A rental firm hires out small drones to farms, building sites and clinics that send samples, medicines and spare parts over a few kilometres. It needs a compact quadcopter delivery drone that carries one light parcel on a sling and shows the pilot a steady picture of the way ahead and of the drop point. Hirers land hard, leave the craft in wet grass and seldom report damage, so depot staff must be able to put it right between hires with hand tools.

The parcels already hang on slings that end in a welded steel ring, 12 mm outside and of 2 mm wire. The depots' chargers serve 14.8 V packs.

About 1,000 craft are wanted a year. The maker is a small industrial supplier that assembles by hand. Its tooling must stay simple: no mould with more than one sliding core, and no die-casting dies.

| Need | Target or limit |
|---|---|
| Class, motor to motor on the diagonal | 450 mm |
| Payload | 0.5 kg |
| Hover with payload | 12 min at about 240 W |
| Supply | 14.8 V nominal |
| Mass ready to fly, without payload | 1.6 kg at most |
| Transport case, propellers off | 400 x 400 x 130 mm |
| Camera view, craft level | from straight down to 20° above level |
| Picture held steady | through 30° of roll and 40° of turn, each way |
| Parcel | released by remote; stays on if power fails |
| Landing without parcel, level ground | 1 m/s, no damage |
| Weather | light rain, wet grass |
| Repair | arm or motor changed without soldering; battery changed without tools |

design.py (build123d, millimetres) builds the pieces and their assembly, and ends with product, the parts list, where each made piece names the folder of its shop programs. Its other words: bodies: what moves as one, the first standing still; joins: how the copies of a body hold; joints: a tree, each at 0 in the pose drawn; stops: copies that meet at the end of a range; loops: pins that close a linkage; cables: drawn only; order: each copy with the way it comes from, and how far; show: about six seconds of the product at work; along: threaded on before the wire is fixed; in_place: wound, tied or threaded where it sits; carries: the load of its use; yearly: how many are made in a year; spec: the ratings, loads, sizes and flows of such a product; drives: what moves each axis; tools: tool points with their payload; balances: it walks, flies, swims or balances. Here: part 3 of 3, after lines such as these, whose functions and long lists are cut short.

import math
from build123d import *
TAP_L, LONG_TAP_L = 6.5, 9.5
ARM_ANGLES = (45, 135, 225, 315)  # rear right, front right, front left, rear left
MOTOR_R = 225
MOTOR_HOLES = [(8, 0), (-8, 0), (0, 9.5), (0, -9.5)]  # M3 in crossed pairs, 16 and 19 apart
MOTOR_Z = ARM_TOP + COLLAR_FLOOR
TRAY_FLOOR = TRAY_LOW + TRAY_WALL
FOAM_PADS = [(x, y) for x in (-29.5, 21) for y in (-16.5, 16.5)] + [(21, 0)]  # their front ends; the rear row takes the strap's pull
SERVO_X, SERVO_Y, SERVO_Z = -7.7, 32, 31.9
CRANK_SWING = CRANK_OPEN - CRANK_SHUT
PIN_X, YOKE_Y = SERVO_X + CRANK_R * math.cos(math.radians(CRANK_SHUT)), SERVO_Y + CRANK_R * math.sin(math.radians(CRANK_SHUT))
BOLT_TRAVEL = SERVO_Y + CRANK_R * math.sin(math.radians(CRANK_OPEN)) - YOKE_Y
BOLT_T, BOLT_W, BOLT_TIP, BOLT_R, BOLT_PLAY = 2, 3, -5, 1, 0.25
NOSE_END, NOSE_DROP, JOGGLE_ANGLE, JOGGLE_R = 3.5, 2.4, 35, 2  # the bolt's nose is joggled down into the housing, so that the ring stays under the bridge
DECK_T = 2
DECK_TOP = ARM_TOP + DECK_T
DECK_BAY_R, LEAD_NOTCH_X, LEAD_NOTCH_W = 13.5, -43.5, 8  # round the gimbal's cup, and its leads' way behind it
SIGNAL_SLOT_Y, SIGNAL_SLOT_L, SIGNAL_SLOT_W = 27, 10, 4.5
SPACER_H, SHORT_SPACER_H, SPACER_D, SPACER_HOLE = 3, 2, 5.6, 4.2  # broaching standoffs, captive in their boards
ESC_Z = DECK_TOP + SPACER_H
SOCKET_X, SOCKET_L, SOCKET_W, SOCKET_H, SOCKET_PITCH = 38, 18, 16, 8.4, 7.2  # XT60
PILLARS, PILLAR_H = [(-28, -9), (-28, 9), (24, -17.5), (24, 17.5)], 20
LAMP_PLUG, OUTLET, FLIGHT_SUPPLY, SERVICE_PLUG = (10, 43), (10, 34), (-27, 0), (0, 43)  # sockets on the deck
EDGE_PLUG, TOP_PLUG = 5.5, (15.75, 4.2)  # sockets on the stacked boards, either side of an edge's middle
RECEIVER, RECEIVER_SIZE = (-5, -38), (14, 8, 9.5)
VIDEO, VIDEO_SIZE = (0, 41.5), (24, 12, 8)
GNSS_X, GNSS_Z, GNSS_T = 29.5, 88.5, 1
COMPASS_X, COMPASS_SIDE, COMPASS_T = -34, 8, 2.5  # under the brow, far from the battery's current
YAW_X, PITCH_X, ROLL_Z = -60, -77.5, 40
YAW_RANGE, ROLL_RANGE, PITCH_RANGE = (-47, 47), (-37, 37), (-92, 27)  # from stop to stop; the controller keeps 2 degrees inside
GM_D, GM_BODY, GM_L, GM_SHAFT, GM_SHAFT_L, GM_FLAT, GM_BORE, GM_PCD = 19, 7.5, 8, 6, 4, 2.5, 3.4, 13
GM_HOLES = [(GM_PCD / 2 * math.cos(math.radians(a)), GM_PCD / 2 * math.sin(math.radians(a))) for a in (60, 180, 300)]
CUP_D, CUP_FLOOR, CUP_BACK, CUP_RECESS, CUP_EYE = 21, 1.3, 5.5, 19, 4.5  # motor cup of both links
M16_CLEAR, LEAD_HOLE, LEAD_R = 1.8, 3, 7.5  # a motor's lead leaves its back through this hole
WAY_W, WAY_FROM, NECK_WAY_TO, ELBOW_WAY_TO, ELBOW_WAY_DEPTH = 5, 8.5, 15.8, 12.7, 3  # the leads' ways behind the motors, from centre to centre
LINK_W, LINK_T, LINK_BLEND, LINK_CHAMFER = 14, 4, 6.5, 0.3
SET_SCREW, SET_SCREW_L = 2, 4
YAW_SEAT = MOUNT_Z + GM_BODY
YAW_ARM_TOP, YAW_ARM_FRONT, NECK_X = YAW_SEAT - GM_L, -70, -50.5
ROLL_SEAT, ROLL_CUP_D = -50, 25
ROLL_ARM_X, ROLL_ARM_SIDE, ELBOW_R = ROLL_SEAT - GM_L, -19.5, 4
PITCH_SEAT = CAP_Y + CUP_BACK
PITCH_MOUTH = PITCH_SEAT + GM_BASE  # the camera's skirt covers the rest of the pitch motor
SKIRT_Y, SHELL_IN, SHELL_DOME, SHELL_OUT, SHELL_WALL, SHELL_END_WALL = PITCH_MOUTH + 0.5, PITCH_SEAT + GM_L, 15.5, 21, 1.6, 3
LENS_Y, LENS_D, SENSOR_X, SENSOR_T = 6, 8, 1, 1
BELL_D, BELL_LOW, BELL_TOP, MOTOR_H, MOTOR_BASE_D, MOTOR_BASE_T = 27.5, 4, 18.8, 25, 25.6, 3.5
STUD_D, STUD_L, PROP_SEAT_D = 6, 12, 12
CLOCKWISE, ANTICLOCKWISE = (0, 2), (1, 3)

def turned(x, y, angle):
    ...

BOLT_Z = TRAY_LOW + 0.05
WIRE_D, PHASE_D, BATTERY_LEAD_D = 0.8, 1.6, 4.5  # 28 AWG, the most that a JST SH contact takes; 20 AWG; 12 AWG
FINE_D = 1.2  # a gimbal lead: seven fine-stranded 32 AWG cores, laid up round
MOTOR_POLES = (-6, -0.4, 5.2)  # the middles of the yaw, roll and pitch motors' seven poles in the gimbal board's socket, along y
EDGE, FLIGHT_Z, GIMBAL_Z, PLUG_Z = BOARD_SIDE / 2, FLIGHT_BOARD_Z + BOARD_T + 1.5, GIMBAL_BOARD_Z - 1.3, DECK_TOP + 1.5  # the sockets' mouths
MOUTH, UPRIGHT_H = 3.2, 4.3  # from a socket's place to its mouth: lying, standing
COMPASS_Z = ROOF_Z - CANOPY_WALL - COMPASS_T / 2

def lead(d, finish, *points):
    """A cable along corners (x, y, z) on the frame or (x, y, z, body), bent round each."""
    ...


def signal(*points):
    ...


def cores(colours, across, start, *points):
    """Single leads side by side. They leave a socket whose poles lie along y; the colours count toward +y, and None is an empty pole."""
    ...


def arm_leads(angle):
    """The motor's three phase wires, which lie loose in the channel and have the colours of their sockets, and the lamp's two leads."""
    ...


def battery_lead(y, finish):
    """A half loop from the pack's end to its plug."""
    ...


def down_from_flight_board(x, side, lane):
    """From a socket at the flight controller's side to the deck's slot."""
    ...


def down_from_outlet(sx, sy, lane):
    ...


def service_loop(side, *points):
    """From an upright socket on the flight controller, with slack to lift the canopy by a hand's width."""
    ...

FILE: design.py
def gimbal_leads():
    """One lead to each motor's back and one to the camera. Each is threaded from its own end upward, and its plug is pressed on last."""
    def on(body, *points):
        return [(*p, body) for p in points]

    rise, top, window = LEAD_NOTCH_X - 2.3, YAW_SEAT + 7.5, ROLL_Z + NECK_WAY_TO
    back, elbow, under = ROLL_SEAT + CUP_FLOOR + 1.9, PITCH_X + ELBOW_WAY_TO + 1.5, PITCH_SEAT - ELBOW_WAY_DEPTH + 0.65

    def from_poles(axis, dip=0):
        return [(-EDGE, MOTOR_POLES[axis], GIMBAL_Z), (-EDGE - 5, MOTOR_POLES[axis], GIMBAL_Z - dip)]

    def to_notch(y, dip=0):
        return [(-34, y, GIMBAL_Z + 0.8 - dip), *([(-38, y, GIMBAL_Z + 0.8)] if dip else []), (rise, y, GIMBAL_Z + 0.8)]

    def through_yaw(y, dx, dy):
        return [(rise, y, top), (YAW_X + dx, dy, top), *on("yaw link", (YAW_X + dx, dy, window), (back, 2 * dy, window))]

    def through_roll(dy):
        return [*on("yaw link", (back, dy, ROLL_Z)), *on("roll link", (elbow - 1.1, 0, ROLL_Z + dy), (elbow, PITCH_MOUTH + 4, ROLL_Z + dy), (elbow, under, ROLL_Z + dy))]

    yaw = [*from_poles(0), *to_notch(-1.9), (rise + 0.7, -1.9, top - 2.5), (YAW_X + LEAD_R, 0, top - 2.5), (YAW_X + LEAD_R, 0, YAW_SEAT)]
    pitch = [*from_poles(2, FINE_D), *to_notch(-0.65, 1.5 * FINE_D), *through_yaw(-0.65, 0.35, -0.62), *through_roll(-0.62),
             *on("roll link", (PITCH_X + LEAD_R + 0.3, under, ROLL_Z - 0.62), (PITCH_X + LEAD_R - 0.7, PITCH_SEAT, ROLL_Z - 0.62))]
    roll = [*from_poles(1), *to_notch(0.65), *through_yaw(0.65, -0.7, 0), *on("yaw link", (back, 0, ROLL_Z + LEAD_R + 0.5), (ROLL_SEAT, 0, ROLL_Z + LEAD_R - 0.4))]
    camera = [(-EDGE_PLUG, EDGE, GIMBAL_Z), (-EDGE_PLUG, EDGE + 5, GIMBAL_Z), (-EDGE, EDGE + 3, GIMBAL_Z), *to_notch(1.9), *through_yaw(1.9, 0.35, 0.62), *through_roll(0.62),
              *on("roll link", (PITCH_X, under, ROLL_Z)), *on("camera", (PITCH_X, SHELL_IN + GM_SHAFT_L + 1, ROLL_Z), (PITCH_X + SENSOR_X, LENS_Y - 5.8, ROLL_Z))]
    return [lead(FINE_D, "black pvc", *way) for way in (yaw, roll, pitch, camera)]


def copies(piece, first, count=1):
    return [f"{piece}-{n}" for n in range(first, first + count)]


def put(names, way=(0, 0, 1), travel=30):
    return {"put": [names] if isinstance(names, str) else names, "from": list(way), "travel": travel}


def rotor_parts(k):
    return [f"Motor bell-{k + 1}", f"Motor cap-{k + 1}"]


def gimbal_motor(n):
    return [f"Gimbal stator-{n}", f"Gimbal rotor-{n}"]

def propeller_on(k):
    return f"Propeller {'CW' if k in CLOCKWISE else 'CCW'}-{k // 2 + 1}"


def arm_group(k):
    """The leads, with their plugs on, are laid in the open channel, and the cover goes on over them. A worn motor comes off with its four screws:
    its leads pull a cord through the arm, which draws the new ones in."""
    n = k + 1
    return {"group": f"arm {n}", "steps": [
        {"put": [f"Arm-{n}"]}, put(copies("Insert", 4 * k + 1, 4)), put([*copies("Insert", 17 + 2 * k, 2), f"Insert-{25 + k}"], DOWN), put(f"Lamp-{n}", DOWN), put(f"Motor collar-{n}"),
        put([f"Motor base-{n}", f"Motor stator-{n}", *copies("Motor bearing", 2 * k + 1, 2), *rotor_parts(k)]), put(copies("Cap screw", 4 * k + 1, 4), DOWN),
        put(f"Arm cover-{n}", travel=50), put(copies("Tapping screw", 4 * k + 1, 4), DOWN), put(f"Leg-{n}", DOWN), put(f"Cap screw-{17 + k}", DOWN, 80), put(f"Foot-{n}", DOWN)]}


def tapped(d, pitch, start, end, male=False):
    return {"male": male, "d": d, "pitch": pitch, "from": list(start), "to": list(end)}


def made(folder, material, finish, **more):
    return {"folder": folder, "material": material, "finish": finish, **more}


def bought(name, material, finish, grams, **more):
    return {"bought": name, "material": material, "finish": finish, "grams": grams, **more}


DOWN, NOSE, TAIL, LEFT, RIGHT = (0, 0, -1), (-1, 0, 0), (1, 0, 0), (0, -1, 0), (0, 1, 0)
ROTOR_NAMES = ("rear right rotor", "front right rotor", "front left rotor", "rear left rotor")
BLACK, GREY, ANODISED = "#232423 plastic", "#3a3b3b plastic", "black anodised"
MOTOR = "brushless outrunner motor 2212, 920 KV, 14.8 V 15 A, stud M6 handed to its propeller"
GIMBAL_MOTOR = "brushless gimbal motor 1503, 5 V 0.4 A, 0.025 N m/A, hollow shaft 6, ball bearings, linear Hall sensors, fine-wire lead"
LATCH_SERVO = "hobby servo micro 13 g, metal gears, 0.18 N m, short aluminium horn, position feedback, four-core lead with JST SH plug"
PACK = "hard-case lithium polymer battery pack 4S, 14.8 V, 4000 mAh, 25C, with 60 A fuse, protection board, thermistor and 12 AWG leads"


def spin(turns):
    return {name: 360 * turns * (-1 if k in CLOCKWISE else 1) for k, name in enumerate(ROTOR_NAMES)}


product = {
    "name": "Compact delivery quadcopter",
    "yearly": 1000,
    "pieces": {
        "Arm": made("arm", "PBT-GF30", BLACK),
        "Arm cover": made("arm_cover", "PBT-GF30", BLACK),
        "Motor collar": made("motor_collar", "PA6-GF30", BLACK),
        "Leg": made("leg", "PA6", BLACK),
        "Foot": made("foot", "rubber EPDM", "black rubber"),
        "Tray": made("tray", "PA6-GF30", BLACK),
        "Canopy": made("canopy", "ASA", GREY),
        "Battery pad": made("battery_pad", "foam", "black foam"),
        "Latch housing": made("latch_housing", "PA6-GF30", BLACK),
        "Latch bolt": made("latch_bolt", "stainless steel 304", "stainless steel"),
        "Deck": made("deck", "FR4", "black plastic"),
        "Flight controller": made("flight_controller", "FR4", "black plastic"),
        "Gimbal board": made("gimbal_board", "FR4", "black plastic"),
        "Gimbal mount": made("gimbal_mount", "PC", BLACK),
        "Yaw link": made("yaw_link", "aluminium 6061-T6", ANODISED, threads=[tapped(SET_SCREW, 0.4, (YAW_ARM_FRONT, 0, YAW_ARM_TOP - LINK_T / 2), (YAW_X - GM_SHAFT / 2, 0, YAW_ARM_TOP - LINK_T / 2))]),
        "Roll link": made("roll_link", "aluminium 6061-T6", "#3a3b3b anodised", threads=[tapped(SET_SCREW, 0.4, (ROLL_ARM_X - LINK_T / 2, LINK_W / 2, ROLL_Z), (ROLL_ARM_X - LINK_T / 2, GM_SHAFT / 2, ROLL_Z))]),
        "Cap ring": made("cap_ring", "aluminium 6061-T6", "#e07b4c anodised"),
        "Rear ring": made("cap_ring", "aluminium 6061-T6", ANODISED),
        "Side cap": made("side_cap", "ABS", GREY),
        "Camera front": made("camera_front", "PC", GREY),
        "Camera back": made("camera_back", "aluminium 6061-T6", "#3a3b3b anodised"),
        "Counterweight": made("counterweight", "brass C260", "brass"),
        "Visor": made("visor", "PC", "#303030 smoked clear"),
        "Motor base": bought(MOTOR, "aluminium 7075", ANODISED, 5, threads=[tapped(3, 0.5, (x, y, 0), (x, y, MOTOR_BASE_T)) for x, y in MOTOR_HOLES]),
        "Motor stator": bought(MOTOR, "copper on silicon steel", "copper", 22),
        "Motor bearing": bought(MOTOR, "bearing steel", "steel", 1),
        "Motor bell": bought(MOTOR, "steel and neodymium", "#3f3f3d anodised", 17),
        "Motor cap": bought(MOTOR, "aluminium and steel", "aluminium", 7, threads=[tapped(STUD_D, 1, (0, 0, MOTOR_H), (0, 0, MOTOR_H + STUD_L), True)]),
        "Propeller CW": bought("self-tightening propeller 9 x 5 inch, clockwise, hub M6 left-hand", "PA6-GF30", BLACK, 12, threads=[tapped(STUD_D, 1, (0, 0, 0), (0, 0, STUD_L + 1))]),
        "Propeller CCW": bought("self-tightening propeller 9 x 5 inch, anticlockwise, hub M6", "PA6-GF30", BLACK, 12, threads=[tapped(STUD_D, 1, (0, 0, 0), (0, 0, STUD_L + 1))]),
        "Gimbal stator": bought(GIMBAL_MOTOR, "aluminium, copper and silicon steel", ANODISED, 5, threads=[tapped(1.6, 0.35, (x, y, 0), (x, y, 2)) for x, y in GM_HOLES]),
        "Gimbal rotor": bought(GIMBAL_MOTOR, "steel and neodymium", ANODISED, 5),
        "Camera module": bought("camera module 1080p AHD with M8 lens and inertial sensor, 5 V 1 W", "FR4 and glass", "black plastic", 4),
        "Camera pad": bought("thermal gap pad 1 thick, silicone, 3 W/mK, cut to size", "silicone", "grey rubber", 0.15),
        "Damper": bought("gimbal damper ball 9, for holes of 5", "silicone", "#3a3b3b rubber", 0.5),
        "Servo case": bought(LATCH_SERVO, "PA6-GF30", "black plastic", 12.3),
        "Servo output": bought(LATCH_SERVO, "brass and aluminium", ANODISED, 1),
        "Battery": bought(PACK, "lithium polymer cells in ABS", "#141414 plastic", 415),
        "Balance socket": bought(PACK, "PA6", "white plastic", 1),
        "Battery plug": bought("XT60 plug, female, 60 A", "PA6 and brass", "black plastic", 4),
        "Battery socket": bought("XT60PW board socket, male, 60 A", "PA6 and brass", "black plastic", 5),
        "Strap": bought("hook-and-loop battery strap 12 x 220", "nylon webbing", "#2c2c2c fabric", 3, flexible=True),
        "Tail strap": bought("pair of hook-and-loop ties with eyes, 12 x 100", "nylon webbing", "#2c2c2c fabric", 2, flexible=True),
        "Speed controller": bought("four-channel brushless speed controller, 4S, 4 x 30 A, with current sensor, 2 mm bullet sockets and M3 ring pads, holes 30.5", "FR4", "black plastic", 18),
        "Motor plug": bought("bullet plug 2 mm, one pole, gold-plated, 20 A, with shrink sleeve", "brass", "black plastic", 0.25),
        "Power post": bought("solder-in screw terminal M3 x 3, outside 7, tinned brass, 70 A", "brass", "tin", 0.9, threads=[tapped(3, 0.5, (0, 0, SPACER_H), (0, 0, 0.2 - DECK_T))]),
        "Gap pad": bought("thermal gap pad, silicone, 3 W/mK, cut to size", "silicone", "grey rubber", 7),
        "GNSS module": bought("GNSS receiver module with patch aerial, 5 V 0.25 W", "FR4 and ceramic", "#b9a58a plastic", 8),
        "Compass": bought("three-axis compass module, I2C, 5 V 0.01 W", "FR4", BLACK, 0.4),
        "Receiver": bought("radio control receiver module 2.4 GHz with ceramic aerial, 5 V 0.5 W", "FR4", BLACK, 2),
        "Video radio": bought("video and telemetry radio module 5.8 GHz with aerial, 7 to 26 V 3 W", "aluminium and FR4", ANODISED, 9),
        "Lamp": bought("LED navigation lamp 9, blue, 5 V 0.2 W", "PC", "#27486b plastic", 0.5),
        "Pillar": bought("hexagon standoff M3 x 20, female-female, 5.5 across flats, aluminium", "aluminium", ANODISED, 1.1,
                         threads=[tapped(3, 0.5, (0, 0, z), (0, 0, PILLAR_H / 2)) for z in (0, PILLAR_H)]),
        "Spacer": bought("broaching standoff for circuit boards, knurled shank, M3 x 3, outside 5.6, tinned steel", "steel", "tin", 0.5, threads=[tapped(3, 0.5, (0, 0, 0.5 - DECK_T), (0, 0, SPACER_H))]),
        "Short spacer": bought("broaching standoff for circuit boards, knurled shank, bore 3.2 x 2, outside 5.6, tinned steel", "steel", "tin", 0.3),
        "Soft washer": bought("damping grommet 7 for holes of 5, silicone 30 Shore A", "silicone", "blue rubber", 0.14),
        "Grommet sleeve": bought("spacer tube 3.8 x 3.2, brass, cut to length", "brass", "brass", 0.15),
        "Ribbon bush": bought("nylon tube 3.3 x 3, cut to length", "nylon", "black plastic", 0.03),
        "Neck bush": bought("nylon tube 4.9 x 4.2, cut to length", "nylon", "black plastic", 0.02),
        "Insert": {"bought": "INSERT M3x5.7"},
        "Latch insert": {"bought": "INSERT M2x4"},
        "Cap screw": {"bought": "ISO4762 M3x8", "finish": "zinc steel"},
        "Button screw": {"bought": "ISO7380 M3x6", "finish": "blackened steel"},
        "Stack screw": {"bought": "ISO7380 M3x25", "finish": "blackened steel"},
        "Sealing washer": {"bought": "NYLON M3", "finish": "black plastic"},
        "Nut": {"bought": "ISO4032 M3"},
        "Lock nut": {"bought": "ISO10511 M3"},
        "Tapping screw": {"bought": "TAPPING 2.2x6.5", "finish": "blackened steel"},
        "Servo screw": {"bought": "TAPPING 2.2x9.5", "finish": "blackened steel"},
        "Camera screw": {"bought": "TAPPING 2.2x9.5", "finish": "blackened steel"},
        "Drop screw": bought("tapping screw 2.2 x 7 with captive washer 9", "steel", "blackened steel", 0.6, threads=[tapped(2.2, -0.8, (0, 0, 0), (0, 0, -TAP_L), True)]),
        "Latch screw": {"bought": "ISO7045 M2x6", "finish": "blackened steel"},
        "Gimbal screw": {"bought": "ISO7045 M1.6x3"},
        "Set screw": {"bought": "ISO4026 M2x4"},
        "Crank pin": {"bought": "ISO2338 2x4"},
        "Stop pin": {"bought": "ISO2338 2x12"},
    },
    "bodies": {
        "frame": [],
        **{name: [*rotor_parts(k), propeller_on(k)] for k, name in enumerate(ROTOR_NAMES)},
        "yaw link": ["Yaw link-1", "Gimbal rotor-1", "Ribbon bush-1", "Set screw-1", "Gimbal stator-2", *copies("Gimbal screw", 4, 3), "Side cap-1", "Rear ring-1", "Neck bush-1"],
        "roll link": ["Roll link-1", "Gimbal rotor-2", "Ribbon bush-2", "Set screw-2", "Gimbal stator-3", *copies("Gimbal screw", 7, 3), "Side cap-2", "Cap ring-1", "Stop pin-1"],
        "camera": ["Camera front-1", "Camera back-1", "Visor-1", "Camera module-1", "Gimbal rotor-3", "Ribbon bush-3", "Counterweight-1", "Camera pad-1", *copies("Camera screw", 1, 4)],
        "crank": ["Servo output-1", "Crank pin-1"],
        "bolt": ["Latch bolt-1"],
    },
    "joins": [
        # the knurled inserts are melted in with a hot tip
        *[[name, f"Arm-{k + 1}", "press"] for k in range(4) for name in (*copies("Insert", 4 * k + 1, 4), *copies("Insert", 17 + 2 * k, 2), f"Insert-{25 + k}")],
        *[[name, "Tray-1", "press"] for name in copies("Latch insert", 1, 4)],
        *[[f"Arm cover-{n}", f"Arm-{n}", "glue"] for n in range(1, 5)],  # methacrylate all along the rebate and the flanges; the screws hold it while it sets, and keep its ends from peeling
        *[[f"Lamp-{n}", f"Arm-{n}", "glue"] for n in range(1, 5)],
        *[[f"Foot-{n}", f"Leg-{n}", "press"] for n in range(1, 5)],
        *[[name, plate, "snap"] for name in copies("Damper", 1, 4) for plate in ("Gimbal mount-1", "Deck-1")],
        *[[name, "Tray-1", "glue"] for name in copies("Battery pad", 1, len(FOAM_PADS))],
        *[[f"Ribbon bush-{n}", f"Gimbal rotor-{n}", "glue"] for n in range(1, 4)], ["Neck bush-1", "Yaw link-1", "glue"],
        ["Receiver-1", "Deck-1", "glue"], ["Compass-1", "Canopy-1", "glue"],  # double-sided tape
        ["Video radio-1", "Deck-1", "glue"],  # thermal tape, which leads its heat into the deck's copper
        *[[name, "Deck-1", "solder"] for name in ("Battery socket-1", *copies("Power post", 1, 2))],
        *[[name, "Deck-1", "press"] for name in copies("Spacer", 1, 4)],
        *[[name, "Gimbal board-1", "press"] for name in copies("Short spacer", 1, 4)],
        ["Gap pad-1", "Deck-1", "glue"], ["Camera pad-1", "Camera module-1", "glue"],  # they are tacky
        # the plugs go on by hand and are held by their sprung contacts
        ["Battery plug-1", "Battery socket-1", "press"], *[[name, "Speed controller-1", "press"] for name in copies("Motor plug", 1, 12)],
        ["Balance socket-1", "Battery-1", "glue"],  # part of the pack as it is sold
        # the straps are drawn tight and closed by hook and loop
        ["Strap-1", "Battery-1", "tie"], ["Strap-1", "Tray-1", "tie"], ["Tail strap-1", "Deck-1", "tie"], ["Tail strap-1", "Tray-1", "tie"],
        ["Crank pin-1", "Servo output-1", "glue"], ["Stop pin-1", "Roll link-1", "glue"],  # retaining compound
        ["Counterweight-1", "Camera front-1", "glue"],
        ["Rear ring-1", "Yaw link-1", "press"], ["Cap ring-1", "Roll link-1", "press"], ["Visor-1", "Camera front-1", "glue"],
        ["Gimbal rotor-3", "Camera front-1", "clamp"], ["Gimbal rotor-3", "Camera back-1", "clamp"],
    ],
    "joints": [
        *[{"name": name, "type": "hinge", "on": "frame", "moves": name, "at": [*turned(MOTOR_R, 0, a), MOTOR_Z], "axis": [0, 0, 1]} for name, a in zip(ROTOR_NAMES, ARM_ANGLES)],
        {"name": "yaw", "type": "hinge", "on": "frame", "moves": "yaw link", "at": [YAW_X, 0, YAW_SEAT], "axis": [0, 0, 1], "range": list(YAW_RANGE)},
        {"name": "roll", "type": "hinge", "on": "yaw link", "moves": "roll link", "at": [ROLL_SEAT, 0, ROLL_Z], "axis": [1, 0, 0], "range": list(ROLL_RANGE)},
        {"name": "pitch", "type": "hinge", "on": "roll link", "moves": "camera", "at": [PITCH_X, PITCH_SEAT, ROLL_Z], "axis": [0, 1, 0], "range": list(PITCH_RANGE)},
        {"name": "latch", "type": "hinge", "on": "frame", "moves": "crank", "at": [SERVO_X, SERVO_Y, TRAY_FLOOR], "axis": [0, 0, 1], "range": [0, CRANK_SWING]},
        {"name": "bolt", "type": "slide", "on": "frame", "moves": "bolt", "at": [0, YOKE_Y, BOLT_Z], "axis": [0, 1, 0], "range": [0, BOLT_TRAVEL]},
    ],
    "stops": [{"joint": name, "at": end, "between": pair} for name, ends, pair in (
        ("yaw", YAW_RANGE, ["Yaw link-1", "Gimbal mount-1"]), ("roll", ROLL_RANGE, ["Stop pin-1", "Yaw link-1"]), ("pitch", PITCH_RANGE, ["Camera back-1", "Stop pin-1"])) for end in ends],
    "loops": [{"between": ["bolt", "crank"], "type": "slot", "along": [1, 0, 0], "at": [PIN_X, YOKE_Y, BOLT_Z + BOLT_T / 2], "axis": [0, 0, 1]}],
    "drives": [
        *[{"joint": name, "by": [f"Motor stator-{k + 1}", f"Motor bell-{k + 1}"], "rated": 0.1, "peak": 0.155, "speed": 57000, "brake": False} for k, name in enumerate(ROTOR_NAMES)],
        *[{"joint": name, "by": gimbal_motor(n), "rated": 0.005, "peak": 0.01, "speed": 90, "brake": False} for n, name in enumerate(("yaw", "roll", "pitch"), 1)],
        {"joint": "latch", "by": ["Servo case-1", "Servo output-1"], "rated": 0.06, "peak": 0.18, "speed": 600, "brake": False},
    ],
    "tools": [{"on": "Latch housing-1", "at": [0, 0, BOLT_Z + BOLT_T - NOSE_DROP], "payload_kg": 0.5}],
    "carries": [{"on": ["Latch bolt-1"], "newtons": 4.9}],
    "balances": True,
    # Battery rail, 14.8 V, 16 A in loaded hover; the flight controller holds it to 60 A. Pack with 60 A fuse and cut-out, 12 AWG leads, XT60 (the only isolator),
    #   deck, two bolted posts, speed controller, whose heat goes through the gap pad into the deck's copper.
    #   Each rotor motor: one 30 A channel, three 20 A bullet plugs, three 20 AWG wires in its arm, 15 A at most; no encoder or brake, the channel reads back EMF.
    #   Video radio: 0.2 A from the deck's fused outlet, whose five poles take no other plug within reach.
    # Three 5 V rails, each from a fuse and a current-limited 2 A converter of its own on the deck, so that a short on one leaves the others up:
    #   flight, 0.4 A: flight controller, and through it receiver, GNSS and compass. The middle core of its lead brings the battery's voltage, divided by 11;
    #   gimbal, 1.4 A on two contacts a pole: gimbal board with a driver for each motor, and the camera;
    #   accessories, 1.1 A: latch servo (0.8 A stalled) and lamps, each behind a resettable fuse, and the buzzer.
    # 3.3 V rails, 0.2 A each, from the regulators of the flight controller and the gimbal board: processors, inertial sensors, barometer, log memory, Hall sensors.
    # USB rail, 5 V, 0.1 A, from the service socket: through a diode it feeds only the flight controller's regulator and the button. Firmware is loaded with the pack
    #   unplugged, so the drives, GNSS, receiver and radio are dead. BOOT1 is tied low, and each throttle line has a pull-down.
    #   A TVS array right behind the socket guards both data lines and the supply.
    # The service lead carries USB with its supply, servo pulse and position, lamp and buzzer switching and button. Lamps and buzzer show arming, lock and low battery.
    #   The button under the deck's left edge works the latch while the rotors are disarmed; held long it allows arming, and held at power-up it starts the boot loader.
    # Latch: the servo's fourth core reports its angle. A bolt that meets the ring's wire stops 25 degrees or more short of shut; it is drawn back after 0.5 s,
    #   and arming is refused. A stall that lasts trips the servo's 0.35 A fuse.
    # A gimbal motor's lead carries its phases and Hall signals, and the camera's its supply, video and inertial data. They are tied only at the board, the yaw link's
    #   neck and the roll link's elbow, and twist over 25 or more between. At power-up each axis runs to a stop, from which its Hall sensors count.
    # Red cores are plus and black ones ground. Leads between the boards run from pin 1 to pin 1, the gimbal's command lead with half a twist;
    #   only the service lead, whose sockets face each other, runs from pin 1 to pin 9.
    # Stop: the flight controller drops the four throttle signals on the remote's motor cut; it lands on a lost link or a low battery.
    "cables": [
        battery_lead(SOCKET_PITCH / 2, "red silicone"), battery_lead(-SOCKET_PITCH / 2, "black silicone"),
        *[wire for a in ARM_ANGLES for wire in arm_leads(a)],
        signal((-EDGE, 0, ESC_Z + 3), (-EDGE - 3.5, 0, ESC_Z + 3), (-EDGE - 3.5, EDGE_PLUG, FLIGHT_Z), (-EDGE, EDGE_PLUG, FLIGHT_Z)),  # throttles and current
        *cores(("black", "black", "white", "red", "red"), (0, 1, 0), (*FLIGHT_SUPPLY, DECK_TOP + UPRIGHT_H), (FLIGHT_SUPPLY[0], -2, FLIGHT_Z), (-EDGE, -EDGE_PLUG, FLIGHT_Z)),  # flight rail and battery voltage
        signal((-EDGE_PLUG, EDGE, FLIGHT_Z), (-2, SIGNAL_SLOT_Y + 2, FLIGHT_Z + 1), (0, OUTLET[1] + 2, FLIGHT_Z - 2), (0, OUTLET[1] + 2, PLUG_Z), (0, SERVICE_PLUG[1] - MOUTH, PLUG_Z)),  # service lead
        service_loop(1, (9, 11, 92), (-4, 11, 93), (-4, 5, 94), (12, 8, 94), (GNSS_X - 8.5, 9, GNSS_Z + GNSS_T + 0.5)),  # GNSS
        service_loop(-1, (9, -11, 93), (-14, -9, 94), (-22, 0, COMPASS_Z), (COMPASS_X + COMPASS_SIDE / 2, 0, COMPASS_Z)),  # compass
        signal(*down_from_flight_board(-EDGE_PLUG, -1, -3.3), (RECEIVER[0], RECEIVER[1] + RECEIVER_SIZE[1] / 2, GIMBAL_Z)),  # receiver
        signal(*down_from_flight_board(EDGE_PLUG, -1, -1), (-EDGE_PLUG, -EDGE, GIMBAL_Z)),  # gimbal commands
        *cores(("black", "black", "red", "red"), (1, 0, 0), *down_from_outlet(1, -1, 2.3), (EDGE_PLUG, -EDGE, GIMBAL_Z)),  # gimbal rail
        signal(*down_from_flight_board(EDGE_PLUG, 1, -0.6), (0, VIDEO[1] - VIDEO_SIZE[1] / 2, GIMBAL_Z)),  # telemetry
        *cores(("black", "black", None, "red", "red"), (-1, 0, 0), *down_from_outlet(1, 1, 2), (4, VIDEO[1] - VIDEO_SIZE[1] / 2, GIMBAL_Z)),  # video radio
        lead(WIRE_D, "black pvc", (EDGE_PLUG, EDGE, GIMBAL_Z), (7, SIGNAL_SLOT_Y, 64), (9, VIDEO[1] - VIDEO_SIZE[1] / 2, 64)),  # video, coaxial
        *cores(("white", "red", "black", "yellow"), (1, 0, 0), *down_from_outlet(-1, 1, -2.8), (-20, SERVO_Y, 56), (-20, SERVO_Y, SERVO_Z + 15), (SERVO_X - 6.4, SERVO_Y, SERVO_Z + 11.9)),  # servo
        *gimbal_leads(),
    ],
    "order": [
        *[arm_group(k) for k in range(4)],
        # each cup stays open until the leads that cross it are threaded
        {"group": "camera", "steps": [
            {"put": ["Camera front-1"]}, put("Visor-1", NOSE), put("Counterweight-1", TAIL), put(gimbal_motor(3), TAIL), put("Ribbon bush-3", LEFT), put("Camera module-1", TAIL),
            put("Camera pad-1", TAIL), put("Camera back-1", TAIL), put(copies("Camera screw", 1, 4), TAIL)]},
        {"group": "roll link", "steps": [
            {"put": ["Roll link-1"]}, put("Stop pin-1", TAIL), put("@camera", RIGHT, 50), put(copies("Gimbal screw", 7, 3), LEFT), put("Side cap-2", LEFT), put("Cap ring-1", LEFT)]},
        {"group": "yaw link", "steps": [
            {"put": ["Yaw link-1"]}, put("Neck bush-1", TAIL), put(gimbal_motor(2), NOSE), put("Ribbon bush-2", NOSE), put(copies("Gimbal screw", 4, 3), TAIL),
            put("@roll link", NOSE), put("Set screw-2", RIGHT), put("Side cap-1", TAIL), put("Rear ring-1", TAIL)]},
        {"group": "gimbal", "steps": [
            {"put": ["Gimbal mount-1"]}, put(gimbal_motor(1), DOWN), put("Ribbon bush-1", DOWN), put(copies("Gimbal screw", 1, 3)), put(copies("Damper", 1, 4)), put("@yaw link", DOWN), put("Set screw-1", NOSE)]},
        {"group": "tray", "steps": [
            {"put": ["Tray-1"]}, put(copies("Latch insert", 1, 4), DOWN), put(["Servo case-1", "Servo output-1"]), put(copies("Servo screw", 1, 2)), put("Crank pin-1", DOWN), put("Latch bolt-1", DOWN),
            put("Latch housing-1", DOWN), put(copies("Latch screw", 1, 4), DOWN), put(copies("Battery pad", 1, len(FOAM_PADS)))]},
        {"group": "canopy", "steps": [{"put": ["Canopy-1"]}, put("GNSS module-1", DOWN), put(copies("Tapping screw", 17, 2), DOWN), put("Compass-1", DOWN)]},
        {"group": "gimbal board", "steps": [{"put": ["Gimbal board-1"]}, put(copies("Short spacer", 1, 4))]},
        {"group": "flight controller", "steps": [{"put": ["Flight controller-1"]}, put(copies("Soft washer", 1, 4)), put(copies("Grommet sleeve", 1, 4))]},
        {"put": ["Deck-1"]}, put([*copies("Spacer", 1, 4), *copies("Power post", 1, 2)]), put(["Battery socket-1", "Receiver-1", "Video radio-1"], DOWN),
        put(copies("Pillar", 1, 4)), put(copies("Button screw", 17, 4), DOWN), put("@gimbal board", DOWN, 50), put(copies("Stack screw", 1, 4), DOWN, 50),
        *[put(f"@arm {n}", DOWN, 120) for n in range(1, 5)], put(copies("Button screw", 1, 16)),
        put("Gap pad-1"), put("Speed controller-1"), put([*copies("Nut", 1, 4), *copies("Button screw", 25, 2)]), put(copies("Motor plug", 1, 6), RIGHT, 8), put(copies("Motor plug", 7, 6), LEFT, 8),
        put("@flight controller"), put(copies("Lock nut", 1, 4)),
        {"put": ["@gimbal"], "path": [[0, 0, -12], [-60, 0, 0]]}, put(copies("Drop screw", 1, 2)),
        put("@tray", DOWN, 60), put(copies("Cap screw", 21, 8), DOWN),
        put(["Battery-1", "Balance socket-1"], TAIL, 110), {"put": ["Strap-1"], "in_place": "threaded"}, {"put": ["Tail strap-1"], "in_place": "threaded"},
        put("@canopy"), put(copies("Sealing washer", 1, 4)), put(copies("Button screw", 21, 4)), put("Battery plug-1", TAIL),
        put([propeller_on(k) for k in range(4)]),
    ],
    "show": [
        {"move": spin(2), "light": True, "seconds": 1, "steady": True},
        {"move": {**spin(5), "yaw": 35, "roll": 20, "pitch": 20}, "seconds": 1.2, "steady": True},
        {"move": {**spin(8), "yaw": -35, "roll": -20, "pitch": -30}, "seconds": 1.2, "steady": True},
        {"move": {**spin(11), "yaw": 0, "roll": 0, "pitch": -90}, "seconds": 1.2, "steady": True},
        {"move": {**spin(13), "latch": CRANK_SWING}, "seconds": 0.8, "steady": True},
        {"move": {**spin(15), "latch": 0, "pitch": 0}, "seconds": 0.8, "steady": True},
    ],
    "spec": {
        "grams": 1370,
        "volts": 14.8, "watts": 240, "run_hours": 0.2,
        "loads": [{"on": f"Motor base-{k + 1}", "newtons": 9, "way": [0, 0, 1], "at": [*turned(MOTOR_R, 0, a), MOTOR_Z]} for k, a in enumerate(ARM_ANGLES)],
        "work": [{"drive": "latch", "by": "motor", "out": "bolt", "travel": BOLT_TRAVEL, "newtons": 3, "rated": 180}],
    },
}
